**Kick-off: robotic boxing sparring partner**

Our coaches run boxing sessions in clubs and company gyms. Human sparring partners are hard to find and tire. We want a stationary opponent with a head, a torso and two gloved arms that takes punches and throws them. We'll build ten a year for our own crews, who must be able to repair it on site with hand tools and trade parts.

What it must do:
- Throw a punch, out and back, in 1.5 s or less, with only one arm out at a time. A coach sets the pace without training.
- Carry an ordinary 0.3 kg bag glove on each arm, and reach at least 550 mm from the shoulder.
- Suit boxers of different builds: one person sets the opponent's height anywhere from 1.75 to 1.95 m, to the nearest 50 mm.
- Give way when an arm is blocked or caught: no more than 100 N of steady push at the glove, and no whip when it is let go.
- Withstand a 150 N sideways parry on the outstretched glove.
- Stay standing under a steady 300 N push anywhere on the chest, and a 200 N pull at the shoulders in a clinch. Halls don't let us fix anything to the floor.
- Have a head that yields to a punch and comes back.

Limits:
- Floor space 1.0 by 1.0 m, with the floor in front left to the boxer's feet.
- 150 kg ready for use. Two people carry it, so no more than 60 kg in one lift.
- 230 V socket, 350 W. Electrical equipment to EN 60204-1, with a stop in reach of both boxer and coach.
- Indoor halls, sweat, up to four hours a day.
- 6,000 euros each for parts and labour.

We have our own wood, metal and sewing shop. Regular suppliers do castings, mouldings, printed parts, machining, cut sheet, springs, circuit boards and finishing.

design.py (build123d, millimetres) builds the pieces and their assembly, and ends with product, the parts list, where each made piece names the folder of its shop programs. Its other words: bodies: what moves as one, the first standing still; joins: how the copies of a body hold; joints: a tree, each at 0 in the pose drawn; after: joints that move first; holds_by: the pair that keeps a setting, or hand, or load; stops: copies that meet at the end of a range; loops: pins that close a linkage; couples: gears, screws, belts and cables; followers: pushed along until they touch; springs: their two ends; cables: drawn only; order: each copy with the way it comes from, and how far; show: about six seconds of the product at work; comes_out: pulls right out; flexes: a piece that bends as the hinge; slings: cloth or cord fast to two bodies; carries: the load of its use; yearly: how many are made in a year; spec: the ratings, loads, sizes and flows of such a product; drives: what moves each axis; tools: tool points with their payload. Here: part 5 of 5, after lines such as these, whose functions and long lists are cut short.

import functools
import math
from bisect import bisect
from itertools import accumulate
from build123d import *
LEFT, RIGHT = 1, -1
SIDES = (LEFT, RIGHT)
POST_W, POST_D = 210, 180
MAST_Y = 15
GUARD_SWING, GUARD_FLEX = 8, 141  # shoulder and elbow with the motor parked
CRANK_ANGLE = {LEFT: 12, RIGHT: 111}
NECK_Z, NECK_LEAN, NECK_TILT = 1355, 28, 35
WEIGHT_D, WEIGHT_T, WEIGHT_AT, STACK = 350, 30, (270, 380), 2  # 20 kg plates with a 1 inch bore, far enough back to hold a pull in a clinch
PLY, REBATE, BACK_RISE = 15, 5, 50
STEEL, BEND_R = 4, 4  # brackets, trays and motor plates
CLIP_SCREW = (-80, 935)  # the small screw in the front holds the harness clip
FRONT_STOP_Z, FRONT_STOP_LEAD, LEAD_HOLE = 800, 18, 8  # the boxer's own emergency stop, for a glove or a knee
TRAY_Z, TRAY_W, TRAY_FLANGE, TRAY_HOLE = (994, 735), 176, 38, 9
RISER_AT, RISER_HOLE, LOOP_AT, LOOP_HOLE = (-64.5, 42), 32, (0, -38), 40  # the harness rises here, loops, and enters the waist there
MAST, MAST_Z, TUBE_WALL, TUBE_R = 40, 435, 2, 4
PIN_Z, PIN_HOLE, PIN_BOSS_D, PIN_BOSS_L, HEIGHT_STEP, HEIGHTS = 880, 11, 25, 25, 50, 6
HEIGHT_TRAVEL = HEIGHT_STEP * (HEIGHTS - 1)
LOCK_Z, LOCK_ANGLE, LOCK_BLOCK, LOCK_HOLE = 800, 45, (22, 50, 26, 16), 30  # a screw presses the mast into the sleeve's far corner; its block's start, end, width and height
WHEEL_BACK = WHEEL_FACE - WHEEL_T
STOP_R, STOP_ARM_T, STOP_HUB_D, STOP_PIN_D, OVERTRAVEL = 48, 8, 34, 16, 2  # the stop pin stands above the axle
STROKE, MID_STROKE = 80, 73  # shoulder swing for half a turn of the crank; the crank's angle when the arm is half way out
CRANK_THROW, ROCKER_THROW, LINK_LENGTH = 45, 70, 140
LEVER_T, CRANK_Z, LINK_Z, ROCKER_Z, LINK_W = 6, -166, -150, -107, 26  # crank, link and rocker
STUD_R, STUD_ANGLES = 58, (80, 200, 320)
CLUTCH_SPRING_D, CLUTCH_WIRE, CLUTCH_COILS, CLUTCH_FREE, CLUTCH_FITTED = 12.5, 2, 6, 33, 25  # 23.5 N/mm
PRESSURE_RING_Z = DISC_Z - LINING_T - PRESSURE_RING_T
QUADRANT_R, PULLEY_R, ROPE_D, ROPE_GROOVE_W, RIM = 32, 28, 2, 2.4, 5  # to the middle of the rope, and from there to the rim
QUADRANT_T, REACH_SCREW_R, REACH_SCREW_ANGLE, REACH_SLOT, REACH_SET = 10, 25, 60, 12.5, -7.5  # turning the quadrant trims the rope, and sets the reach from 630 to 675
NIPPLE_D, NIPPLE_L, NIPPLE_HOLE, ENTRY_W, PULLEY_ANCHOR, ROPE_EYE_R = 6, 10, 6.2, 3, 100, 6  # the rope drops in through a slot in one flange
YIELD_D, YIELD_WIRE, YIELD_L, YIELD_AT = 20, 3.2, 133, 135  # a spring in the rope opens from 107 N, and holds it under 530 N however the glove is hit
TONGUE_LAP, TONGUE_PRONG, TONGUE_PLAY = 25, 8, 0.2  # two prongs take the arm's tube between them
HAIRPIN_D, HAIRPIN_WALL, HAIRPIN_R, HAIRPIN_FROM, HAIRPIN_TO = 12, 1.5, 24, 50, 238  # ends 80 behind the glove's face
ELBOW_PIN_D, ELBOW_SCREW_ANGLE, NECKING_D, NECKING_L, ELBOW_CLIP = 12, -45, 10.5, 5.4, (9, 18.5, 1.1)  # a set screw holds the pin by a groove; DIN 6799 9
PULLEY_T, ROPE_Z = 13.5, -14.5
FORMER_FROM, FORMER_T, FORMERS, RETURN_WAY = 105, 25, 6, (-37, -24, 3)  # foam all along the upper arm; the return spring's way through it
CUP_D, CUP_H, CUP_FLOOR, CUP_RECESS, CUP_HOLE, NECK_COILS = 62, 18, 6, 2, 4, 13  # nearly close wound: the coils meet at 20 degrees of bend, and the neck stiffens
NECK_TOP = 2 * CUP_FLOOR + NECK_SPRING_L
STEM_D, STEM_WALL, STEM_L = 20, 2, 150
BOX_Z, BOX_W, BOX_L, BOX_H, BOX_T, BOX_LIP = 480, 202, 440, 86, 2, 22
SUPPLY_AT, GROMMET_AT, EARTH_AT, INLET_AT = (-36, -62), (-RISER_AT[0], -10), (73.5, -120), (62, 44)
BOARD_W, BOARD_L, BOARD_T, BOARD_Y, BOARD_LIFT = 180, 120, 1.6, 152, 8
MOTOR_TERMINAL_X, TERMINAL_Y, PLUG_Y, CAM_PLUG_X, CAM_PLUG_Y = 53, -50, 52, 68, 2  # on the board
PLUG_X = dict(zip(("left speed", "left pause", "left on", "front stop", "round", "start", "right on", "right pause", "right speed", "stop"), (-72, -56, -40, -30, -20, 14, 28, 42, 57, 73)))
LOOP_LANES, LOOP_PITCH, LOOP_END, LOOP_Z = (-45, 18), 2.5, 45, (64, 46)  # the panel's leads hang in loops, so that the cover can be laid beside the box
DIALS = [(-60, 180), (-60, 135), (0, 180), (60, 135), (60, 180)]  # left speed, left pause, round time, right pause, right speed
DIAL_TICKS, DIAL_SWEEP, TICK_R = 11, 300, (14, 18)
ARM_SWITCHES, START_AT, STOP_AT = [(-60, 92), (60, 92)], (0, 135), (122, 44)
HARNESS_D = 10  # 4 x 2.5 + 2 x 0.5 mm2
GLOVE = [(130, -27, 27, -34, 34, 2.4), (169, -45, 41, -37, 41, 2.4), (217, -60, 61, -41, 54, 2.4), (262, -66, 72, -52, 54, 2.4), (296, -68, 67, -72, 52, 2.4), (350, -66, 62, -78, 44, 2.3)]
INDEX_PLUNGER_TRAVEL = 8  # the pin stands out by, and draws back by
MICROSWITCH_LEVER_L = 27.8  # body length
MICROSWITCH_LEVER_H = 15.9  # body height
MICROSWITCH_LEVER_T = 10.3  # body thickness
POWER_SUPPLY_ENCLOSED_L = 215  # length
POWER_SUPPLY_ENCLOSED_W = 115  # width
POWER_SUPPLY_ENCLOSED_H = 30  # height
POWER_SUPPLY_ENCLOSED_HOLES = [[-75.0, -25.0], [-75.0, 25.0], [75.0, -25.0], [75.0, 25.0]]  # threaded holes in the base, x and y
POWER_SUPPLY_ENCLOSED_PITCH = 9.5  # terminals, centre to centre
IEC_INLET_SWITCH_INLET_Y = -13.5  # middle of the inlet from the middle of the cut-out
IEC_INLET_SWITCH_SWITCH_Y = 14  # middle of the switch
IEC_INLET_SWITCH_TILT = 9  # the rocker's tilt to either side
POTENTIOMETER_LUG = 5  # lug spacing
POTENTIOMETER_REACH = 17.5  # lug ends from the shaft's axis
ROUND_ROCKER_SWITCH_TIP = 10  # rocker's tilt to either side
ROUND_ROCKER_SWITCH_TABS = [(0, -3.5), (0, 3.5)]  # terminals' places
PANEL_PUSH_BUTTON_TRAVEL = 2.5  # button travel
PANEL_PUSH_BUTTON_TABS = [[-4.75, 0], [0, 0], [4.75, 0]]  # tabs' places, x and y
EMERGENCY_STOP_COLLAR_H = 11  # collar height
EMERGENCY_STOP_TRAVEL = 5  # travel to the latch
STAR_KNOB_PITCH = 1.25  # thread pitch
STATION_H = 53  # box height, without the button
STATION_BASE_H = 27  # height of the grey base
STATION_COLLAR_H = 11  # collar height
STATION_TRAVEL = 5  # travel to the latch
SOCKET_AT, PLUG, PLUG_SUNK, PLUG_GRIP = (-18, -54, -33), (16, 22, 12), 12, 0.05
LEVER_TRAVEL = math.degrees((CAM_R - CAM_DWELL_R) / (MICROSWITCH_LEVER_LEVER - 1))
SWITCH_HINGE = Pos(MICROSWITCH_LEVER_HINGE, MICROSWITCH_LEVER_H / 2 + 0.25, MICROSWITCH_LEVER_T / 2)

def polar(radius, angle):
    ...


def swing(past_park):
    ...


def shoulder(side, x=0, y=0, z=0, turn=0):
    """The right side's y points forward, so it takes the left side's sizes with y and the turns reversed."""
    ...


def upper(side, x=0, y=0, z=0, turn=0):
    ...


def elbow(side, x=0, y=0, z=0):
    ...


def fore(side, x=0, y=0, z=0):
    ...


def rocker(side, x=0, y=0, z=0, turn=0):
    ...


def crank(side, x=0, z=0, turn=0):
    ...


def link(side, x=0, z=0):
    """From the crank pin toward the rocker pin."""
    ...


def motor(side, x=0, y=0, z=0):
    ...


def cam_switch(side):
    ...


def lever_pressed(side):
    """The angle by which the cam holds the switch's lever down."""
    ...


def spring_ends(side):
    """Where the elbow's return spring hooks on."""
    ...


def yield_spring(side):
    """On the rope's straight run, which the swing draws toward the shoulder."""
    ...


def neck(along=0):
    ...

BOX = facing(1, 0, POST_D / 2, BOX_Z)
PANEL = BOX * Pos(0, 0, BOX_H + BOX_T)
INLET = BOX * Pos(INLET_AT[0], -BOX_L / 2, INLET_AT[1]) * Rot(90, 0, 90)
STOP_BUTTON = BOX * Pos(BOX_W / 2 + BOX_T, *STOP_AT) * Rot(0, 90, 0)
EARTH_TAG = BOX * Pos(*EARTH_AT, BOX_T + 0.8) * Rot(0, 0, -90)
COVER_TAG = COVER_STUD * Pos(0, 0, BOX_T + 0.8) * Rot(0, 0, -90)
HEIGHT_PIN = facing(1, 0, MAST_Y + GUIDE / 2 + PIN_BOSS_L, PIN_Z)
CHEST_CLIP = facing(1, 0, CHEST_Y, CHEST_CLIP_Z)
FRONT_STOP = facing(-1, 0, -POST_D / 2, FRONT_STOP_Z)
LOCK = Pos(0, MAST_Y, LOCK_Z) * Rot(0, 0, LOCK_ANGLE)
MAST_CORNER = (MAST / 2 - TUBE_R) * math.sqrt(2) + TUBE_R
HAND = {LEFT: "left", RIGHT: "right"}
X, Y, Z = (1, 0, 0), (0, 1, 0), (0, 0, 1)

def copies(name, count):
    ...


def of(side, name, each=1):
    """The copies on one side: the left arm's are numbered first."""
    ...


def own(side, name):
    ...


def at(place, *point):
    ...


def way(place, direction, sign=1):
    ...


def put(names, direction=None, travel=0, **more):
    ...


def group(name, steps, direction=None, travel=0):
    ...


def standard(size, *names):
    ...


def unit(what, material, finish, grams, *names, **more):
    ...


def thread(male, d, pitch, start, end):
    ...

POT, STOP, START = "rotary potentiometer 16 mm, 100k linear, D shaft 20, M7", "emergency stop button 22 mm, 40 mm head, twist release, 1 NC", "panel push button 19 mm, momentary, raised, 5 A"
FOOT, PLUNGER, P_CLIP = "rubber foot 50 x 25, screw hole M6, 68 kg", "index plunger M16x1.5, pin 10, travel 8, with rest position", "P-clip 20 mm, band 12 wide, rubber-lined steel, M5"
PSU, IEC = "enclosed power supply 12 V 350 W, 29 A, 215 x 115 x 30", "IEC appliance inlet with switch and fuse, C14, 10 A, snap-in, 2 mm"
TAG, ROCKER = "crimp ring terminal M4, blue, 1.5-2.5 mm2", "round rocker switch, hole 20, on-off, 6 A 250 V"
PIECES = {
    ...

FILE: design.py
    **unit("serrated flange lock nut M4, class 8, zinc plated", "steel, class 8", "zinc steel", 1.46, "Clip nut", "Earth nut", threads=[thread(False, 4, 0.7, (0, 0, 0), (0, 0, 4.6))]),
    **unit("serrated flange lock nut M8, class 8, zinc plated, DIN 6923", "steel, class 8", "zinc steel", 7.86, "Crank nut", threads=[thread(False, 8, 1.25, (0, 0, 0), (0, 0, 8))]),
    **unit("barrel nipple 6 x 10 for 2 mm wire rope", "brass", "brass", 2.2, "Shoulder nipple", "Elbow nipple"),
    **unit("swaged stop for 3 mm wire rope", "aluminium", "aluminium", 1, "Rope stop"),
    **unit(FOOT, "rubber", "black rubber", 50, "Foot"), **unit(FOOT, "zinc steel", "zinc steel", 1, "Foot washer"),
    **unit("cast iron weight plate 20 kg, 1 inch bore", "cast iron", "black paint", 20000, "Weight"),
    **unit("cast iron weight plate 5 kg, 1 inch bore", "cast iron", "black paint", 5000, "Small weight"),
    **unit("hardened clamping washer DIN 6340 M12, 35 x 5", "steel C45", "blackened steel", 33, "Axle washer"),
    **unit("large or penny washer ISO7093 M8, 24 x 2, zinc steel", "zinc steel", "zinc steel", 6.2, "Bracket washer"),
    **unit(PLUNGER, "zinc steel", "zinc steel", 38, "Plunger body", threads=[thread(True, 16, 1.5, (0, 0, -1), (0, 0, -26))]), **unit(PLUNGER, "steel", "black plastic", 38, "Height pin"),
    **unit(P_CLIP, "zinc steel", "zinc steel", 7.7, "Harness clip"), **unit(P_CLIP, "rubber", "black rubber", 2.1, "Clip liner", flexible=True),
    **unit(PSU, "pc", "clear", 2.6, "Terminal cover"),
    **unit(PSU, "aluminium", "aluminium", 760, "Power supply", threads=[thread(False, 4, 0.7, (x, y, 0), (x, y, 4)) for x, y in POWER_SUPPLY_ENCLOSED_HOLES]),
    **unit(IEC, "pa6", "black plastic", 27, "Mains inlet"), **unit(IEC, "pc", "red plastic", 1.5, "Mains rocker"),
    **unit("nylon snap bushing for a 30 mm hole, 2 mm panel", "pa6", "black plastic", 1.8, "Grommet"),
    **unit("nylon snap bushing for a 32 mm hole, 4 mm panel", "pa6", "black plastic", 2, "Riser grommet"),
    **unit("nylon snap bushing for a 40 mm hole, 4 mm panel", "pa6", "black plastic", 2.6, "Loop grommet"),
    **unit(TAG, "copper, tinned", "tin", 0.74, "Earth tag"), **unit(TAG, "pvc", "blue plastic", 0.09, "Tag sleeve"),
    **unit(POT, "mild steel", "zinc steel", 6.5, "Dial", threads=[thread(True, 7, 0.75, (0, 0, 1), (0, 0, 7))]),
    **unit(POT, "aluminium", "aluminium", 1.6, "Dial shaft"),
    **unit(POT, "brass", "nickel", 0.8, "Dial nut", threads=[thread(False, 7, 0.75, (0, 0, 2), (0, 0, 4.5))]),
    **unit("control knob for shaft 6 mm D, 25 x 17, black", "abs", "matt black plastic", 4, "Knob"),
    **unit(ROCKER, "pa6", "black plastic", 4.1, "Arm switch"), **unit(ROCKER, "pc", "black plastic", 1.6, "Arm rocker"),
    **unit(START, "stainless steel 304", "stainless steel", 3.6, "Start button"),
    **unit(START, "stainless steel 304", "stainless steel", 21.6, "Start switch", threads=[thread(True, 19, 1, (0, 0, 0), (0, 0, -16))]),
    **unit(START, "brass", "nickel", 4.2, "Start nut", threads=[thread(False, 19, 1, (0, 0, -2), (0, 0, -5))]),
    **unit(STOP, "pa6", "black plastic", 14, "Stop body", threads=[thread(True, 22, 1.5, (0, 0, -13), (0, 0, -0.5))]),
    **unit(STOP, "pa6", "red plastic", 14, "Stop head"),
    **unit(STOP, "pa6", "grey plastic", 4, "Stop nut", threads=[thread(False, 22, 1.5, (0, 0, -8), (0, 0, -2))]),
    **unit(STOP, "pa6", "grey plastic", 17, "Stop contacts"),
    # Post and strut bolts, clutch studs, and motor, switch, cam, reach, elbow, cup and chest screws, go in with medium threadlocker
    **standard("BEARING 6004", "Bearing inner", "Bearing outer"),
    **standard("ISO4017 M8x30", "Post bolt"), **standard("ISO4017 M8x35", "Base bolt", "Bracket bolt"), **standard("ISO4017 M8x55", "Collar bolt"), **standard("ISO4017 M8x25", "Strut bolt"), **standard("ISO4017 M6x40", "Axle bolt"),
    **standard("ISO7380 M6x14", "Motor screw"), **standard("ISO10642 M6x20", "Arm screw"), **standard("ISO10642 M6x25", "Chest screw"), **standard("ISO10642 M6x70", "Clutch stud"),
    **standard("ISO10642 M5x25", "Flank screw"), **standard("ISO10642 M4x16", "Cam screw"), **standard("ISO4762 M6x18", "Reach screw"), **standard("ISO4762 M6x25", "Cup screw"), **standard("ISO4026 M5x8", "Elbow screw"),
    **standard("ISO7045 M4x25", "Clip screw"), **standard("ISO7045 M4x8", "Cover screw"), **standard("ISO7045 M4x5", "Supply screw"), **standard("ISO7045 M3x14", "Switch screw"), **standard("ISO7045 M3x6", "Board screw"),
    **standard("WOOD 3.5x35", "Side screw", "Back screw", "Waist screw"), **standard("TAPPING 5.5x22", "Foot screw"), **standard("TAPPING 4.2x13", "Box screw", "Strut screw", "Front stop screw"),
    **standard("ISO4032 M6", "Chest nut"), **standard("ISO4032 M8", "Tray nut", "Strut nut"), **standard("ISO7040 M5", "Flank nut"), **standard("ISO7040 M6", "Axle bolt nut", "Clutch nut"),
    **standard("ISO7040 M8", "Bracket nut", "Collar nut"), **standard("ISO7040 M12", "Axle nut"),
    **standard("ISO7089 M4", "Earth washer"), **standard("ISO7089 M6", "Reach washer", "Clutch washer"), **standard("DIN6799 6", "Crank clip", "Rocker clip"), **standard("DIN6799 9", "Elbow clip"),
    **standard("STANDOFF M3x8", "Standoff"), **standard("STUD M4x12", "Earth stud"), **standard("CLINCH M4", "Clinch nut"),
}


MITT_PARTS = ("glove", "stitching", "wrist seam", "piping", "strap", "thumb")


def arm_bodies(side):
    def each(**names):
        return [copy for name, count in names.items() for copy in of(side, name.replace("_", " "), count)]

    hand, balls = HAND[side], of(side, "Link ball", 2)
    return {f"{hand} crank": [own(side, "motor shaft"), balls[0], *each(Timing_cam=1, Cam_screw=1, Crank=1, Crank_pin=1, Crank_nut=1, Crank_clip=1)],
            f"{hand} link": each(Link=1, Link_race=2),
            f"{hand} rocker": [balls[1], *each(Rocker_plate=1, Rocker_tube=1, Rocker_pin=1, Rocker_clip=1, Clutch_disc=1)],
            f"{hand} cam lever": each(Cam_switch_lever=1),
            f"{hand} upper arm": [*[own(side, name) for name in ("wheel", "arm plate", "sleeve", "return spring")],
                                  *each(Bearing_outer=2, Circlip=1, Clutch_stud=3, Clutch_lining=2, Pressure_ring=1, Clutch_spring=3, Clutch_washer=3, Clutch_nut=3, Arm_screw=4, Shoulder_keeper=1, Upper_arm=1,
                                        Upper_spring_pin=1, Yield_spring=1, Elbow_tongue=1, Elbow_keeper=1, Elbow_pin=1, Elbow_screw=1, Elbow_clip=1, Shoulder_cap=1, Arm_former=FORMERS)],
            f"{hand} forearm": [*each(Forearm=1, Elbow_cheek=2, Elbow_bush=2, Lower_spring_pin=1, Elbow_pulley=1, Elbow_nipple=1, Elbow_stop=1, Elbow_buffer=1, Fist_half=2),
                                *[own(side, name) for name in ("cuff", *MITT_PARTS)], *["Wrist band-1"] * (side == LEFT)]}


TORSO_COPIES = ["Mast-1", "Gas tube-1", "Left motor plate-1", "Right motor plate-1", "Left motor-1", "Right motor-1", "Neck cup-1", "Neck clamp-1", "Cup screw-1", "Rope stop-1", "Waist board-1", "Chest board-1",
                "Harness clip-2", "Clip liner-2", "Chest clip screw-1", "Clip nut-2", "Chest pad-1", "Breast pad-1", "Rear guard-1", "Upper guard-1", "Sweater-1", "Waistband-1",
                *[copy for name in ("Stop collar", "Collar bolt", "Collar nut", "Strut spacer", "Shoulder bar", "Gusset", "Guard post", "Guard screw", "Upper guard post", "Upper guard screw", "Flank guard", "Flank pad",
                                    "Axle", "Bearing spacer", "Key", "Stop hub", "Stop arm", "Stop pin", "Stop buffer", "Quadrant", "Shoulder nipple", "Axle washer", "Axle nut", "Motor plug", "Cam switch",
                                    "Waist screw") for copy in copies(name, 2)],
                *[copy for name in ("Axle bolt", "Axle bolt nut", "Bearing inner", "Reach screw", "Reach washer", "Switch screw", "Chest screw", "Chest nut") for copy in copies(name, 4)],
                *[copy for name in ("Motor screw", "Flank screw", "Flank nut") for copy in copies(name, 6)]]
HEAD_COPIES = ["Neck cup-2", "Neck clamp-2", "Cup screw-2", "Rope stop-2", "Head stem-1", "Skull-1",
               "Left head core-1", "Right head core-1", "Head tape-1", "Eye-1", "Eye-2", "Left neck cover-1", "Right neck cover-1", "Zip-1"]


def arm_joins(side):
    def one(name):
        return of(side, name)[0]

    plate, cheeks, fist = own(side, "motor plate"), of(side, "Elbow cheek", 2), of(side, "Fist half", 2)
    welds = [("Mast-1", one("Shoulder bar")), (one("Shoulder bar"), plate), (one("Gusset"), plate), (one("Gusset"), one("Shoulder bar")), (one("Crank"), one("Crank pin")),
             *[(one("Rocker plate"), one(name)) for name in ("Rocker tube", "Rocker pin")], *[(one("Stop arm"), one(name)) for name in ("Stop hub", "Stop pin")],
             (own(side, "arm plate"), one("Upper arm")), (own(side, "arm plate"), one("Upper spring pin")), (one("Upper arm"), one("Elbow tongue")),
             *[(one("Forearm"), cheek) for cheek in cheeks], (cheeks[0], one("Lower spring pin")), *[(nut, plate) for nut in of(side, "Chest nut", 2)]]  # MIG, before plating or painting
    presses = [*[(race, own(side, "wheel")) for race in of(side, "Bearing outer", 2)], *[(race, one("Link")) for race in of(side, "Link race", 2)],
               (one("Shoulder keeper"), own(side, "arm plate")), (one("Elbow keeper"), one("Elbow tongue")), *zip(of(side, "Elbow bush", 2), cheeks), *[(one("Elbow stop"), cheek) for cheek in cheeks],
               (one("Shoulder cap"), own(side, "wheel")), (one("Motor plug"), own(side, "motor"))]  # the plug is a push fit with a latch
    glued = [(one("Stop buffer"), one("Stop pin")), (one("Elbow buffer"), one("Elbow stop")), (one("Flank pad"), one("Flank guard")),
             *[(former, one("Upper arm")) for former in of(side, "Arm former", FORMERS)], (own(side, "head core"), "Skull-1"), (own(side, "head core"), "Head tape-1"),
             (one("Eye"), "Head tape-1"), (own(side, "neck cover"), "Head tape-1"), fist, *[(half, one("Forearm")) for half in fist],
             (own(side, "cuff"), one("Forearm"))]  # the knitted cuff grips the tubes by its own stretch
    return [[*pair, kind] for kind, pairs in (("weld", welds), ("press", presses), ("glue", glued)) for pair in pairs]


def hinge(name, on, moves, place, sign, **more):
    return {"name": name, "type": "hinge", "on": on, "moves": moves, "at": at(place), "axis": way(place, Z, sign), **more}


def swing_range(side):
    posed = swing(CRANK_ANGLE[side])
    return [round(GUARD_SWING - OVERTRAVEL - posed, 2), round(GUARD_SWING + STROKE + OVERTRAVEL - posed, 2)]


GIVE_RANGE = [round(swing(MID_STROKE) - end, 2) for end in (GUARD_SWING + STROKE + OVERTRAVEL, GUARD_SWING - OVERTRAVEL)]


def arm_joints(side):
    hand, other = HAND[side], HAND[-side]
    parked = {f"{other} crank": -CRANK_ANGLE[-side], f"{other} give": 0}  # the cam switches let one arm out at a time
    return [hinge(f"{hand} crank", "torso", f"{hand} crank", motor(side), side, after={f"{hand} give": 0, **parked}),
            hinge(f"{hand} crank pin", f"{hand} crank", f"{hand} link", link(side, z=LINK_Z + LEVER_T / 2), side),
            hinge(f"{hand} shoulder", "torso", f"{hand} upper arm", shoulder(side, z=WHEEL_BACK), -side, range=swing_range(side)),
            hinge(f"{hand} give", f"{hand} upper arm", f"{hand} rocker", shoulder(side, z=ROCKER_Z / 2), -side, range=GIVE_RANGE, after={f"{hand} crank": MID_STROKE - CRANK_ANGLE[side], **parked},
                  holds_by=[of(side, "Clutch lining", 2)[1], *of(side, "Clutch disc")]),
            hinge(f"{hand} elbow", f"{hand} upper arm", f"{hand} forearm", elbow(side), side, range=[round(end * QUADRANT_R / PULLEY_R, 2) for end in swing_range(side)]),
            hinge(f"{hand} cam lever", "torso", f"{hand} cam lever", cam_switch(side) * SWITCH_HINGE, 1, range=[round(lever_pressed(side) - LEVER_TRAVEL, 2), round(lever_pressed(side), 2)])]


def arm_springs(side):
    """The return spring; the yield spring, which hangs in the rope's eyes along the upper arm; and the clutch's three."""
    def spring(copy, start, end, to="upper arm"):
        return {"copy": copy, "from": [f"{HAND[side]} upper arm", list(start)], "to": [f"{HAND[side]} {to}", list(end)]}

    return [spring(own(side, "return spring"), *spring_ends(side), "forearm"), spring(*of(side, "Yield spring"), *[at(yield_spring(side), 0, 0, z) for z in (0, YIELD_L - ROPE_D)]),
            *[spring(copy, *[at(upper(side, *polar(STUD_R, a), z)) for z in (PRESSURE_RING_Z - CLUTCH_FITTED, PRESSURE_RING_Z)]) for copy, a in zip(of(side, "Clutch spring", 3), STUD_ANGLES)]]


def drive_order(side):
    def one(name):
        return of(side, name)[0]

    hand, frame, linings = HAND[side], shoulder(side), of(side, "Clutch lining", 2)
    out, inward, down, back = way(frame, Z), way(frame, Z, -1), way(frame, X), Y
    bearings, link_ends = ([list(pair) for pair in zip(*[of(side, name, 2) for name in names])] for names in (("Bearing outer", "Bearing inner"), ("Link race", "Link ball")))
    return [put([own(side, "motor"), own(side, "motor shaft")], path=[way(frame, (50, 0, 0)), [0, 260, 0]]),
            put(of(side, "Motor screw", 3), out, 20), put(one("Motor plug"), (0, -1, 0), 14),
            put([one("Cam switch"), one("Cam switch lever")], out, 20), put(of(side, "Switch screw", 2), out, 20),
            *group(f"{hand} crank", [put(one("Crank")), put(one("Crank pin"), out, 10), put(one("Timing cam"), inward, 5), put(one("Cam screw"), out, 18)], out, 30), put(one("Crank nut"), out, 12),
            put(one("Axle"), out, 45), put(of(side, "Axle bolt", 2), (0, -1, 0), 42), put(of(side, "Axle bolt nut", 2), back, 12),
            *group(f"{hand} wheel", [put(own(side, "wheel")), put(bearings[1], out, 14), put(one("Bearing spacer"), inward, 90), put(bearings[0], inward, 15), put(of(side, "Clutch stud", 3), out, 72),
                                     *[put(name, inward, 85) for name in (linings[0], one("Clutch disc"), linings[1], one("Pressure ring"))],
                                     *group(f"{hand} rocker", [put(one("Rocker plate")), put(one("Rocker tube"), out, 8), put(one("Rocker pin"), inward, 8)], inward, 85), put(one("Circlip"), inward, 6),
                                     *[put(of(side, name, 3), inward, 40) for name in ("Clutch spring", "Clutch washer", "Clutch nut")],
                                     *group(f"{hand} link", [put(one("Link")), *[put(end, out, 10) for end in link_ends]], inward, 14), put(one("Rocker clip"), way(rocker(side), X, -1), 10)], out, 190),
            put(one("Crank clip"), way(crank(side), X, -1), 10), put(one("Key"), down, 6)]


def arm_order(side):
    def one(name):
        return of(side, name)[0]

    hand, cheeks, bushes = HAND[side], of(side, "Elbow cheek", 2), of(side, "Elbow bush", 2)
    out, inward, along = way(shoulder(side), Z), way(shoulder(side), Z, -1), way(upper(side), X)
    pin_out, pin_in, wrist, heel = way(elbow(side), Z), way(elbow(side), Z, -1), way(fore(side), X), way(fore(side), X, -1)
    return [*group(f"{hand} arm", [put(own(side, "arm plate")), put(one("Upper arm"), out, 5), put(one("Upper spring pin"), out, 8), put(one("Elbow tongue"), along, TONGUE_LAP + 5),
                                   put(one("Shoulder keeper"), out, 10), put(one("Elbow keeper"), pin_in, 12),
                                   *group(f"{hand} forearm", [put(cheeks[0]), put(one("Lower spring pin"), pin_in, 8), put(one("Forearm"), wrist, 24), put(cheeks[1], heel, 24), put(bushes[0], pin_out, 8), put(bushes[1], pin_in, 8),
                                                              *group(f"{hand} pulley", [put(one("Elbow pulley")), put(one("Elbow nipple"), pin_out, 14)], heel, 60), put(one("Elbow buffer"), heel, 40),
                                                              put(one("Elbow stop"), pin_out, 58), *[put(half, way(fore(side), Y, -k), 10) for half, k in zip(of(side, "Fist half", 2), SIDES)]], along, 100),
                                   put(one("Elbow pin"), pin_in, 70), put(one("Elbow screw"), way(elbow(side) * Rot(0, 0, side * ELBOW_SCREW_ANGLE), X), 10), put(one("Elbow clip"), way(elbow(side), X, -1), 14),
                                   put(own(side, "return spring"), way(upper(side), Y, -side), 30)], out, 60),
            put(of(side, "Arm screw", 4), out, 22),
            *group(f"{hand} quadrant", [put(one("Stop arm")), put(one("Stop hub"), inward, 10), put(one("Stop pin"), inward, 10), put(one("Stop buffer"), inward, 10),
                                        *group(f"{hand} rope", [put(one("Quadrant")), put(one("Shoulder nipple"), out, 12)], inward, 22),
                                        put(of(side, "Reach washer", 2), out, 5), put(of(side, "Reach screw", 2), out, 20)], out, 55),
            put(one("Axle washer"), out, 20), put(one("Axle nut"), out, 18), put(one("Yield spring"), out, 30),
            *[put(former, out, 50) for former in of(side, "Arm former", FORMERS)], put(one("Shoulder cap"), out, 80)]


BELOW, FRONT, TO_RIGHT, NECK_UP = (0, 0, -1), (0, -1, 0), (-1, 0, 0), way(neck(), Z)
COLUMN_ORDER = [
    put("Mast-1"), *[step for side in SIDES for step in (put(of(side, "Shoulder bar"), (side, 0, 0), 20), put(own(side, "motor plate"), way(shoulder(side), X), 20), put(of(side, "Gusset"), way(shoulder(side), (1, 0, 1)), 20))],
    put([*copies("Guard post", 2), *copies("Upper guard post", 2), *copies("Chest nut", 4)], Y, 10),
    put("Neck cup-1", NECK_UP, 12), put("Neck clamp-1", NECK_UP, 5), put("Rope stop-1", path=[way(neck(), (0, 0, -5)), [0, 0, MAST_Z - NECK_Z]]),
    *drive_order(LEFT), *drive_order(RIGHT),
    put("Waist board-1", BELOW, 620), put("Stop collar-1", BELOW, 620), put("Collar bolt-1", X, 60), put("Collar nut-1", TO_RIGHT, 12),
    *group("guide", [put("Guide sleeve-1"), put("Guide tray-1", Z, 50), put("Guide tray-2", BELOW, 30), put("Plunger boss-1", Y, 10), put("Lock block-1", way(LOCK, X), 12),
                     *[put(copies("Tray nut", 8)[k:k + 2], FRONT if k % 4 else Y, 10) for k in range(0, 8, 2)], put(["Riser grommet-1", "Loop grommet-1"], Z, 14)], BELOW, 590),
    put(["Plunger body-1", "Height pin-1"], Y, 36),
    put("Stop collar-2", BELOW, 40), *group("strut", [put(["Gas tube-1", "Gas rod-1"]), *[put(of(side, "Strut spacer"), (side, 0, 0), 5) for side in SIDES]], BELOW, 30),
    put("Collar bolt-2", X, 60), put("Collar nut-2", TO_RIGHT, 12)]
BOX_ORDER = [
    put("Chassis-1"), put([*copies("Standoff", 6), "Earth stud-1"], FRONT, 14), put(copies("Clinch nut", 4)[:2], X, 5), put(copies("Clinch nut", 4)[2:], TO_RIGHT, 5), put("Grommet-1", Y, 14), put(["Mains inlet-1", "Mains rocker-1"], BELOW, 35),
    put(["Power supply-1", "Terminal cover-1"], Y, 90), put(copies("Supply screw", 4), FRONT, 8), put("Earth washer-1", Y, 14), put(["Earth tag-1", "Tag sleeve-1"], Y, 14), put("Earth nut-1", Y, 14), put("Control board-1", Y, 90), put(copies("Board screw", 6), Y, 10)]

PANEL_ORDER = [
    put("Box cover-1"), put("Earth stud-2", Y, 14), put("Earth washer-2", FRONT, 14), put(["Earth tag-2", "Tag sleeve-2"], FRONT, 14), put("Earth nut-2", FRONT, 14),
    *[put([f"Dial-{k + 1}", f"Dial shaft-{k + 1}"], FRONT, 25) for k in range(len(DIALS))], put(copies("Dial nut", 5), Y, 22), put(copies("Knob", 5), Y, 18),
    *[put([f"Arm switch-{k}", f"Arm rocker-{k}"], Y, 25) for k in (1, 2)], put(["Start switch-1", "Start button-1"], Y, 40), put("Start nut-1", FRONT, 40), put(["Stop body-1", "Stop head-1"], TO_RIGHT, 15), put("Stop nut-1", X, 15), put("Stop contacts-1", X, 10)]
ORDER = [
    *group("base", [put("Base-1"), *[put([f"Foot-{k + 1}", f"Foot washer-{k + 1}"], BELOW, 12) for k in range(4)], put(copies("Foot screw", 4), BELOW, 45), put([*copies("Peg", 2), *copies("Post bracket", 2)], Z, 20),
                    *group("strut bracket", [put("Strut bracket-1"), put("Strut nut-1", FRONT, 10)], Z, 10), put(copies("Strut screw", 2), Z, 15),
                    put(copies("Base bolt", 6), Z, 38), put(copies("Bracket washer", 6), BELOW, 30), put(copies("Bracket nut", 6), BELOW, 30)]),
    *group("post", [put("Post front-1"), put(["Harness clip-1", "Clip liner-1"], Y, 10), put("Clip nut-1", TO_RIGHT, 15), put("Clip screw-1", FRONT, 28),
                    put("Front stop base-1", FRONT, 10), put(copies("Front stop screw", 4), FRONT, 40), put(["Front stop lid-1", "Front stop head-1"], FRONT, 30),
                    *[step for side in SIDES for step in (put(own(side, "post side"), (side, 0, 0), 10), put(of(side, "Side screw", 3), (side, 0, 0), 38))]], Z, 120),
    *[step for side in SIDES for step in (put(of(side, "Bracket bolt", 3), (side, 0, 0), 38),
                                          *[put(copies(name, 12)[6:9] if side == LEFT else copies(name, 12)[9:], path=[[-side * 20, 0, 0], [0, 200, 0]]) for name in ("Bracket washer", "Bracket nut")])],
    *group("column", COLUMN_ORDER, Y, 260), put(copies("Post bolt", 8)[:4], FRONT, 32), put("Strut bolt-1", Y, 28),
    put("Post back-1", Y, 140), put([*copies("Back screw", 6), *copies("Post bolt", 8)[4:]], Y, 38), put(["Lock screw-1", "Lock knob-1"], way(LOCK, X), 105),
    *group("box", BOX_ORDER, Y, 20), put(copies("Box screw", 4), Y, 100), *group("panel", PANEL_ORDER, Y, 100),
    put(copies("Cover screw", 4)[:2], TO_RIGHT, 10), put(copies("Cover screw", 4)[2:], X, 10),
    put("Neck spring-1", NECK_UP, 30), put("Cup screw-1", X, 28),
    *group("upper cup", [put("Neck cup-2"), put("Neck clamp-2", way(neck(), Z, -1), 5), put("Head stem-1", NECK_UP, 5), put("Rope stop-2", NECK_UP, STEM_L + 10)], NECK_UP, 30), put("Cup screw-2", TO_RIGHT, 28),
    *group("chest", [put("Chest board-1"), put(["Harness clip-2", "Clip liner-2"], Y, 10), put("Clip nut-2", TO_RIGHT, 15), put("Chest clip screw-1", FRONT, 22),
                     put(copies("Flank guard", 2), Y, 10), put(copies("Flank screw", 6), FRONT, 28), put(copies("Flank nut", 6), Y, 12)], FRONT, 130),
    put([*copies("Chest screw", 4), *copies("Waist screw", 2)], FRONT, 38),
    put("Chest pad-1", FRONT, 20), put("Breast pad-1", FRONT, 20), *[put(of(side, "Flank pad"), (side, 0, 0), 20) for side in SIDES],
    *[put(name, path=[[0, 0, 100], [side * 300, 0, 0]]) for side in SIDES for name in (*of(side, "Weight", STACK), *of(side, "Small weight"))],
    *arm_order(LEFT), *arm_order(RIGHT),
    put("Upper guard-1", Y, 60), put(copies("Upper guard screw", 2), Y, 14), put("Rear guard-1", Y, 100), put(copies("Guard screw", 2), Y, 14),
    put(["Sweater-1", "Waistband-1"], in_place="opened"), *[put(own(side, name), in_place="opened") for name in ("sleeve", "cuff") for side in SIDES],
    put("Wrist band-1", in_place="wound"),
    *[put([own(side, name) for name in MITT_PARTS], way(fore(side), X), 200) for side in SIDES],
    *group("neck cover", [put("Left neck cover-1"), put("Right neck cover-1", TO_RIGHT, 10), put("Zip-1", FRONT, 10)], NECK_UP, 200),
    put("Skull-1", NECK_UP, STEM_L), put("Left head core-1", X, 35), put("Right head core-1", TO_RIGHT, 35), put("Head tape-1", in_place="wound"), put(copies("Eye", 2), FRONT, 80),
]


def cable(d, finish, *points):
    """points: body, frame, place and heading in that frame."""
    return {"d": d, "finish": finish, "through": [[on, at(frame, *point), way(frame, Vector(heading).normalized())] for on, frame, point, heading in points]}


def boxed(*points):
    return [("stand", BOX, point, heading) for point, heading in points]


def elbow_ropes(side):
    """From the quadrant to the yield spring, and from there to the pulley: each has a nipple at one end and a swaged eye at the other."""
    def round_about(on, frame, radius, angle):
        return on, frame * Rot(0, 0, side * angle), (radius, 0, 0), (0, -side, 0)

    arm, forearm, groove = f"{HAND[side]} upper arm", f"{HAND[side]} forearm", Pos(0, 0, ROPE_Z)
    eye = [((0, 0, -5 * ROPE_EYE_R), Z), ((0, ROPE_EYE_R, -ROPE_EYE_R), Z), ((0, 0, 0), FRONT), ((0, -ROPE_EYE_R, -ROPE_EYE_R), BELOW), ((0, -ROPE_D, -5 * ROPE_EYE_R), BELOW)]
    near = [(arm, yield_spring(side), point, heading) for point, heading in eye]
    far = [(arm, yield_spring(side) * Pos(0, 0, YIELD_L - ROPE_D) * Rot(180, 0, 0), point, -Vector(heading)) for point, heading in reversed(eye)]
    return [cable(ROPE_D, "stainless steel", *[round_about("torso", shoulder(side), QUADRANT_R, a) for a in (180 + REACH_SET, 145, 120, 92)], round_about(arm, upper(side), QUADRANT_R, 90), *near),
            cable(ROPE_D, "stainless steel", *far, round_about(arm, elbow(side) * groove, PULLEY_R, 90), *[round_about(forearm, fore(side) * groove, PULLEY_R, a) for a in (130, PULLEY_ANCHOR)])]


def harness(side):
    """From the board's terminal, up the post, through a clip, a hanging loop and the chest's clip, to the motor's plug."""
    x, edge, lift, world = RISER_AT[0] + side * (HARNESS_D / 2 - 0.1), BOARD_Y + TERMINAL_Y, BOARD_LIFT + BOARD_T + 5, Pos()
    clip_y, loop_y, top, low = PLY - POST_D / 2 + 12.3, LOOP_AT[1] - side * 5, TRAY_Z[0] - 24, TRAY_Z[1] + 25 + side * 5
    across = [((-22, 64, 12), X), ((24, 64, 18), (1, 0, 0.3))] if side == LEFT else []
    return cable(HARNESS_D, "black rubber",
                 *boxed(((-side * MOTOR_TERMINAL_X, edge, lift), FRONT), *across, ((-x, 26, 36), FRONT), ((-x, GROMMET_AT[1], BOX_T), BELOW), ((-x, GROMMET_AT[1], -PLY - 3), BELOW)),
                 *[("stand", world, point, heading) for point, heading in (
                     ((x, RISER_AT[1], BOX_Z + GROMMET_AT[1] + 30), Z), ((x, RISER_AT[1], top - 30), Z), ((x, RISER_AT[1] - 30, top), FRONT), ((x, clip_y + 30, top), FRONT),
                     ((x, clip_y, top - 30), BELOW), ((x, clip_y, CLIP_SCREW[1] - 10), BELOW), ((x, clip_y, low + 38), BELOW), ((x / 2, (clip_y + loop_y) / 2, low), (-x, loop_y - clip_y, 0)), ((0, loop_y, low + 38), Z))],
                 ("stand", world, (0, loop_y, TRAY_Z[0]), Z), *[("torso", CHEST_CLIP, (RISER_AT[0] - x, y, 12.3), Y) for y in (-8, 8)], ("torso", world, (side * 27, LOOP_AT[1], 1139), (side * 0.5, 0, 0.87)),
                 *[("torso", motor(side, SOCKET_AT[0], SOCKET_AT[1] + PLUG_SUNK - PLUG[1] - gap, SOCKET_AT[2]), (0, 0, 0), (0, side, 0)) for gap in (10, 0)])


def front_stop_lead():
    """Through the front of the post, round the sleeve, and beside the harness into the box."""
    x, y, level, world = RISER_AT[0], RISER_AT[1] + 9, TRAY_Z[1] + 30, Pos()
    plug = PLUG_X["front stop"] - 1.25, BOARD_Y + PLUG_Y
    return cable(5, "black rubber", *[("stand", FRONT_STOP, (FRONT_STOP_LEAD - gap, 0, z), heading) for gap, z, heading in ((13, STATION_BASE_H, (1, 0, -1)), (0, 0, BELOW), (0, -PLY, BELOW))],
                 *[("stand", world, point, heading) for point, heading in (((40, -20, level), Y), ((40, 30, level), Y), ((15, y, level), TO_RIGHT), ((x + 20, y, level), TO_RIGHT), ((x, y, level - 20), BELOW),
                                                                           ((x, y, BOX_Z + GROMMET_AT[1] + 30), BELOW))],
                 *boxed(((-x, GROMMET_AT[1] + 9, -PLY - 3), Z), ((-x, GROMMET_AT[1] + 9, BOX_T), Z), ((40, 8, 28), (-1, 0.5, 1)), ((8, 50, 40), Y), ((-12, 160, 40), (-0.4, 1, 0)),
                        ((*plug, 22), BELOW), ((*plug, BOARD_LIFT + BOARD_T), BELOW)))


def cam_leads(side):
    back, mid = SOCKET_AT[1] + PLUG_SUNK - PLUG[1], MICROSWITCH_LEVER_T / 2
    ends = [(2, (MICROSWITCH_LEVER_L / 2 + 7, 4.5, mid), TO_RIGHT), (-2, (-9, -MICROSWITCH_LEVER_H / 2 - 7, mid), Y)]
    return [cable(1.6, "yellow plastic", *[("torso", motor(side, SOCKET_AT[0] + x - 2, y, z), (0, 0, 0), (0, side * dy, dz))
                                           for y, z, dy, dz in ((back, SOCKET_AT[2] + 5, -1, 0), (back - 7, SOCKET_AT[2] + 12, 0, 1), (back - 5, STEEL - 2, 0, 1), (back + 2, STEEL + mid, 1, 0))],
                  ("torso", cam_switch(side), tab, heading)) for x, tab, heading in ends]


def cam_tails(side):
    """The harness's two thin cores, from its stripped end to their plug on the board."""
    edge, top = BOARD_Y + TERMINAL_Y, BOARD_LIFT + BOARD_T
    return [cable(1.6, "yellow plastic", *boxed(*[((2.5 * pin - side * MOTOR_TERMINAL_X, edge + y, top + z), heading) for y, z, heading in ((0, 5, FRONT), (-11, 14, Z), (2, 24, Y), (34, 24, Y))],
                                                *[((2.5 * pin - side * CAM_PLUG_X, BOARD_Y + CAM_PLUG_Y, top + z), BELOW) for z in (10, 0)])) for pin in (-1, 0)]


def safety_rope():
    """Three slack turns inside the neck spring let its upper stop be swaged at the top of the stem."""
    turns = [("torso" if k < 6 else "head", neck(24 + k * (NECK_TOP - 48) / 11) * Rot(0, 0, 90 * k), (12, 0, 0), (0, 1, 0.45)) for k in range(12)]
    return cable(3, "stainless steel", *[("torso", neck(), (0, 0, z), Z) for z in (-4, CUP_FLOOR + 1)], *turns, *[("head", neck(NECK_TOP), (0, 0, z), Z) for z in (-CUP_FLOOR - 1, 4)])


def supply_terminal(k):
    """Counted from the far end: three plus, three minus, earth, neutral, live."""
    return SUPPLY_AT[0] - POWER_SUPPLY_ENCLOSED_W / 2 + 3 + (k + 0.5) * POWER_SUPPLY_ENCLOSED_PITCH, SUPPLY_AT[1] - POWER_SUPPLY_ENCLOSED_L / 2 + 6, BOX_T + POWER_SUPPLY_ENCLOSED_H - 11


def mains_lead(colour, tab, k, z, y):
    x, end_y, end_z = supply_terminal(k)
    return cable(2.8, colour, ("stand", INLET, tab, BELOW), *boxed(((33, -174, z), TO_RIGHT), ((20, -188, z - 4), FRONT), (((20 + x) / 2, y, z - 14), TO_RIGHT), ((x, -186, end_z), Y), ((x, end_y, end_z), Y)))


def twelve_volt_lead(colour, k, over, x_end):
    x, y, z = supply_terminal(k)
    return cable(4.5, colour, *boxed(((x, y, z), FRONT), ((x, y - 12, z), FRONT), (((x + over) / 2, y - 29, z + 17), Z), ((over, y - 12, z + 34), Y), ((over, 0, z + 34), Y),
                                     ((x_end, BOARD_Y + TERMINAL_Y, BOARD_LIFT + BOARD_T + 5), Y)))


def panel_lead(lane, frame, tab, heading, bend, plug, pin):
    x, y, (high, low) = PLUG_X[plug] + 2.5 * pin, BOARD_Y + PLUG_Y, LOOP_Z
    loop = [((lane, LOOP_END + 15, high), FRONT), ((lane, LOOP_END, (high + low) / 2), BELOW), ((lane, LOOP_END + 15, low), Y), ((lane, y - 55, low), Y)]
    return cable(1.4, "grey plastic", ("stand", frame, tab, heading), *[("stand", frame, *point) for point in bend], *boxed(*loop, ((x, y, 30), BELOW), ((x, y, BOARD_LIFT + BOARD_T), BELOW)))


def panel_leads():
    lug = -POTENTIOMETER_REACH
    dials = [(PANEL * Pos(*place, -BOX_T), (pin * POTENTIOMETER_LUG, lug, -3.5), FRONT, [((pin * POTENTIOMETER_LUG, lug - 7, -10.5), (0, -0.5, -1))], plug, pin)
             for place, plug in zip(DIALS, ("left speed", "left pause", "round", "right pause", "right speed")) for pin in ((-1, 0, 1) if "speed" in plug else (-1, 0))]
    switches = [(PANEL * Pos(*place), (x, y, -22), BELOW, [((x - math.copysign(8, place[0]), y - 3, -29), (-place[0], -30, 0))], plug, pin)
                for place, plug in zip(ARM_SWITCHES, ("left on", "right on")) for pin, (x, y) in enumerate(ROUND_ROCKER_SWITCH_TABS, -1)]
    start = [(PANEL * Pos(*START_AT), (x, y, -37), BELOW, [((x, -9, -44), FRONT)], "start", pin) for pin, (x, y) in enumerate(PANEL_PUSH_BUTTON_TABS[:2], -1)]
    stop = [(STOP_BUTTON, (0, -15, -39), FRONT, [((0, -28, -39), FRONT)], "stop", -1),
            (STOP_BUTTON, (0, 15, -39), Y, [((0, 22, -39), Y), ((-7, 29, -43), (-1, 0, -0.5)), ((-14, 20, -52), FRONT)], "stop", 0)]
    leads = sorted(dials + switches + start + stop, key=lambda lead: (PLUG_X[lead[-2]], lead[-1]))
    halves = [lead for lead in leads if PLUG_X[lead[-2]] < 0], [lead for lead in leads if PLUG_X[lead[-2]] > 0]
    return [panel_lead(first + k * LOOP_PITCH, *lead) for first, half in zip(LOOP_LANES, halves) for k, lead in enumerate(half)]


# Rails
#   230 V mains, 2 A: switched inlet with a T5 A fuse -> power supply; earth -> the supply's earth terminal, a stud on the chassis and from there a stud on the cover.
#   12 V, 29 A, from the supply -> board, 6 mm2. One motor runs at a time: 6 A at work, 20 A stalled.
#   12 V switched: the stop relay K1 (30 A) feeds everything else. The start button closes it, and it holds itself through both emergency stops and the stall timer. Each of them cuts both drives and their park feed.
#   Left and right motor: 15 A blade fuse -> run relay (30 A) -> motor -> MOSFET with pulse-width speed control, by that side's harness.
#     When the relay drops, it hands the motor to its own park switch, which feeds it until the arm is back in guard and then shorts the brushes, so that it stops within the park sector.
#   Left and right cam switch, 80 mA behind a 0.5 A fuse: in that side's harness, and on from the motor's plug to the common and the normally closed tab. While its arm is out it holds the other arm's relay off,
#     halts the pause timer, and lets the stall timer run, which drops K1 after 5 s.
#   Front emergency stop, 80 mA: 2 x 0.5 mm2 through the post to a plug of its own, in series with the one on the box.
#   Five dials, two arm switches, start and stop button: each on its own plug at the board's top edge. There is no mechanical brake, encoder or other sensor: the worm holds the crank.
EARTH_TAB = (0, IEC_INLET_SWITCH_INLET_Y + 2, -32)
CABLES = [*[harness(side) for side in SIDES], *[lead for make in (elbow_ropes, cam_leads, cam_tails) for side in SIDES for lead in make(side)],
          safety_rope(), front_stop_lead(),
          mains_lead("brown plastic", (-4, 17.5, -32), 8, 40, -203), mains_lead("blue plastic", (4, 17.5, -32), 7, 48, -208), mains_lead("green plastic", EARTH_TAB, 6, 62, -212),
          cable(2.8, "green plastic", ("stand", INLET, EARTH_TAB, BELOW), ("stand", EARTH_TAG, (22, 0, 2), TO_RIGHT), ("stand", EARTH_TAG, (12, 0, 2), TO_RIGHT)),
          cable(2.8, "green plastic", ("stand", COVER_TAG, (12, 0, 2), X), *boxed(((78, -30, 74), Y), ((84, -8, 54), BELOW), ((88, -30, 34), FRONT), ((92, -140, 14), FRONT), ((83, -152, 8), TO_RIGHT)),
                *[("stand", EARTH_TAG, (x, 0, 2), TO_RIGHT) for x in (22, 12)]),
          twelve_volt_lead("red plastic", 1, -78, -4.75), twelve_volt_lead("black plastic", 3, -70, 4.75), *panel_leads()]

CONTROLS = {**{f"dial {k + 1}": ("hinge", [f"Dial shaft-{k + 1}", f"Knob-{k + 1}"], PANEL * Pos(*place), BELOW, [-DIAL_SWEEP / 2, DIAL_SWEEP / 2]) for k, place in enumerate(DIALS)},
            **{f"{HAND[side]} on": ("hinge", of(side, "Arm rocker"), PANEL * Pos(*place), TO_RIGHT, [0, 2 * ROUND_ROCKER_SWITCH_TIP]) for side, place in zip(SIDES, ARM_SWITCHES)},
            "mains switch": ("hinge", ["Mains rocker-1"], INLET * Pos(0, IEC_INLET_SWITCH_SWITCH_Y, 2), Y, [0, 2 * IEC_INLET_SWITCH_TILT]),
            "start": ("slide", ["Start button-1"], PANEL * Pos(*START_AT), BELOW, [0, PANEL_PUSH_BUTTON_TRAVEL]),
            "emergency stop": ("slide", ["Stop head-1"], STOP_BUTTON * Pos(0, 0, EMERGENCY_STOP_COLLAR_H), BELOW, [0, EMERGENCY_STOP_TRAVEL]),
            "front stop": ("slide", ["Front stop head-1"], FRONT_STOP * Pos(0, 0, STATION_H + STATION_COLLAR_H), BELOW, [0, STATION_TRAVEL])}

NECK_MIDDLE = neck(NECK_TOP / 2)
FREE_SWING = {"left give": 0, "right give": 0}


def punch(side, turns, seconds):
    return {"move": {f"{HAND[side]} crank": 360 * turns - CRANK_ANGLE[side], **FREE_SWING}, "seconds": seconds, "steady": True}


product = {
    "name": "Robotic sparring partner",
    "yearly": 10,
    "pieces": PIECES,
    "bodies": {"stand": ["Base-1"], "height pin": ["Height pin-1"], "height lock": ["Lock screw-1", "Lock knob-1"], "torso": TORSO_COPIES, "neck": ["Neck spring-1"], "head": HEAD_COPIES, **arm_bodies(LEFT), **arm_bodies(RIGHT),
               **{name: control[1] for name, control in CONTROLS.items()}},
    "joins": [*[[peg, "Base-1", "glue"] for peg in copies("Peg", 2)], *[[*pair, "rests"] for side in SIDES for pair in zip([*of(side, "Weight", STACK), *of(side, "Small weight")], ["Base-1", *of(side, "Weight", STACK)])],
              *[[own(side, "post side"), board, "glue"] for side in SIDES for board in ("Post front-1",)],
              *[[tray, "Guide sleeve-1", "weld"] for tray in (*copies("Guide tray", 2), "Plunger boss-1", "Lock block-1")], ["Strut nut-1", "Strut bracket-1", "weld"],
              *[[name, "Mast-1", "weld"] for name in ("Neck cup-1", *copies("Guard post", 2), *copies("Upper guard post", 2))], ["Head stem-1", "Neck cup-2", "weld"], ["Skull-1", "Head stem-1", "glue"],
              *[[f"Neck clamp-{k}", f"Neck cup-{k}", "weld"] for k in (1, 2)],
              *[[name, "Chassis-1", "press"] for name in (*copies("Standoff", 6), *copies("Clinch nut", 4), "Earth stud-1")], ["Mains inlet-1", "Chassis-1", "snap"], ["Grommet-1", "Chassis-1", "snap"],
              ["Riser grommet-1", "Guide tray-2", "snap"], ["Loop grommet-1", "Guide tray-1", "snap"], *[[nut, f"Guide tray-{k // 4 + 1}", "weld"] for k, nut in enumerate(copies("Tray nut", 8))],
              ["Earth stud-2", "Box cover-1", "press"],
              *[[name, "Box cover-1", "snap"] for name in copies("Arm switch", 2)], *[[f"Knob-{k + 1}", f"Dial shaft-{k + 1}", "press"] for k in range(len(DIALS))],
              ["Chest pad-1", "Chest board-1", "glue"], ["Breast pad-1", "Chest pad-1", "glue"], ["Left head core-1", "Right head core-1", "glue"], ["Wrist band-1", "Forearm-1", "glue"],
              ["Left neck cover-1", "Right neck cover-1", "sew"], *[["Zip-1", own(side, "neck cover"), "sew"] for side in SIDES],
              *[[own(side, "cuff"), own(side, "sleeve"), "sew"] for side in SIDES],  # body, sleeves and cuffs are one knitted garment, parted where it folds
              *arm_joins(LEFT), *arm_joins(RIGHT)],
    "joints": [{"name": "height pin", "type": "slide", "on": "stand", "moves": "height pin", "at": at(HEIGHT_PIN), "axis": Y, "range": [0, INDEX_PLUNGER_TRAVEL]},
               {"name": "height lock", "type": "screw", "on": "stand", "moves": "height lock", "at": at(LOCK, LOCK_BLOCK[1], 0, 0), "axis": way(LOCK, X), "pitch": STAR_KNOB_PITCH, "range": [0, 360 * math.ceil((LOCK_BLOCK[1] - MAST_CORNER) / STAR_KNOB_PITCH)], "comes_out": True},
               {"name": "height", "type": "slide", "on": "stand", "moves": "torso", "at": [0, MAST_Y, PIN_Z], "axis": Z, "range": [0, HEIGHT_TRAVEL],
                "after": {"height lock": 360, "height pin": INDEX_PLUNGER_TRAVEL}, "holds_by": ["Height pin-1", "Mast-1"]},
               *[{"name": name, "type": "hinge", "on": on, "moves": moves, "at": at(NECK_MIDDLE), "axis": way(NECK_MIDDLE, axis), "range": [-NECK_TILT, NECK_TILT], "flexes": "Neck spring-1"}
                 for name, on, moves, axis in (("neck sway", "torso", "neck", Y), ("neck nod", "neck", "head", X))],  # the spring bends along its length, and has no stop
               *arm_joints(LEFT), *arm_joints(RIGHT),
               *[{"name": name, "type": kind, "on": "stand", "moves": name, "at": at(place), "axis": way(place, axis), "range": ends} for name, (kind, _, place, axis, ends) in CONTROLS.items()]],
    "stops": [{"joint": "height", "at": 0, "between": ["Stop collar-1", "Guide sleeve-1"]}, {"joint": "height", "at": HEIGHT_TRAVEL, "between": ["Stop collar-2", "Guide sleeve-1"]},
              *[{"joint": f"{HAND[side]} {joint}", "at": end, "between": [*of(side, "Stop buffer"), own(side, "arm plate")]}
                for side in SIDES for joint, ends in (("shoulder", swing_range(side)), ("give", GIVE_RANGE)) for end in ends]],
    "loops": [{"between": [f"{HAND[side]} link", f"{HAND[side]} rocker"], "at": at(link(side, LINK_LENGTH, LINK_Z + LEVER_T / 2)), "axis": way(shoulder(side), Z)} for side in SIDES],
    # By hand the forearm opens further against its return spring, and folds further against the yield spring, each way as far as the elbow buffer
    "couples": [{"follows": f"{HAND[side]} elbow", "drive": f"{HAND[side]} shoulder", "ratio": QUADRANT_R / PULLEY_R, "cable": True} for side in SIDES],
    "followers": [{"joint": f"{HAND[side]} cam lever", "between": [*of(side, "Cam switch lever"), *of(side, "Timing cam")], "toward": 1} for side in SIDES],
    "springs": [*arm_springs(LEFT), *arm_springs(RIGHT), {"copy": "Neck spring-1", "from": ["torso", at(neck(CUP_FLOOR))], "to": ["head", at(neck(NECK_TOP - CUP_FLOOR))]}],
    "slings": [[own(side, "cuff"), f"{HAND[side]} upper arm", f"{HAND[side]} forearm"] for side in SIDES],
    "cables": CABLES,
    "drives": [{"joint": f"{HAND[side]} crank", "by": [own(side, "motor"), own(side, "motor shaft")], "rated": 6, "peak": 25, "speed": 300} for side in SIDES],
    "tools": [{"on": own(side, "glove"), "at": at(fore(side, GLOVE[-1][0])), "payload_kg": 0.3} for side in SIDES],
    "order": ORDER,
    "show": [punch(RIGHT, 1, 1), punch(LEFT, 1, 1.2), {"move": {"neck nod": -25, **FREE_SWING}, "seconds": 0.3}, {"move": {"neck nod": 0, **FREE_SWING}, "seconds": 0.4}, punch(RIGHT, 2, 1.2), punch(LEFT, 2, 1.2)],
    "carries": [{"on": ["Chest board-1"], "newtons": 300, "way": Y}],
    "spec": {"grams": 142000, "volts": 230, "watts": 350,  # estimate: 52 kg of machine and 90 kg of plates
             "loads": [{"on": "Forearm-2", "newtons": 150, "way": way(shoulder(RIGHT), Z), "at": at(fore(RIGHT, HAIRPIN_TO))}]},  # a hand parries the outstretched glove
}
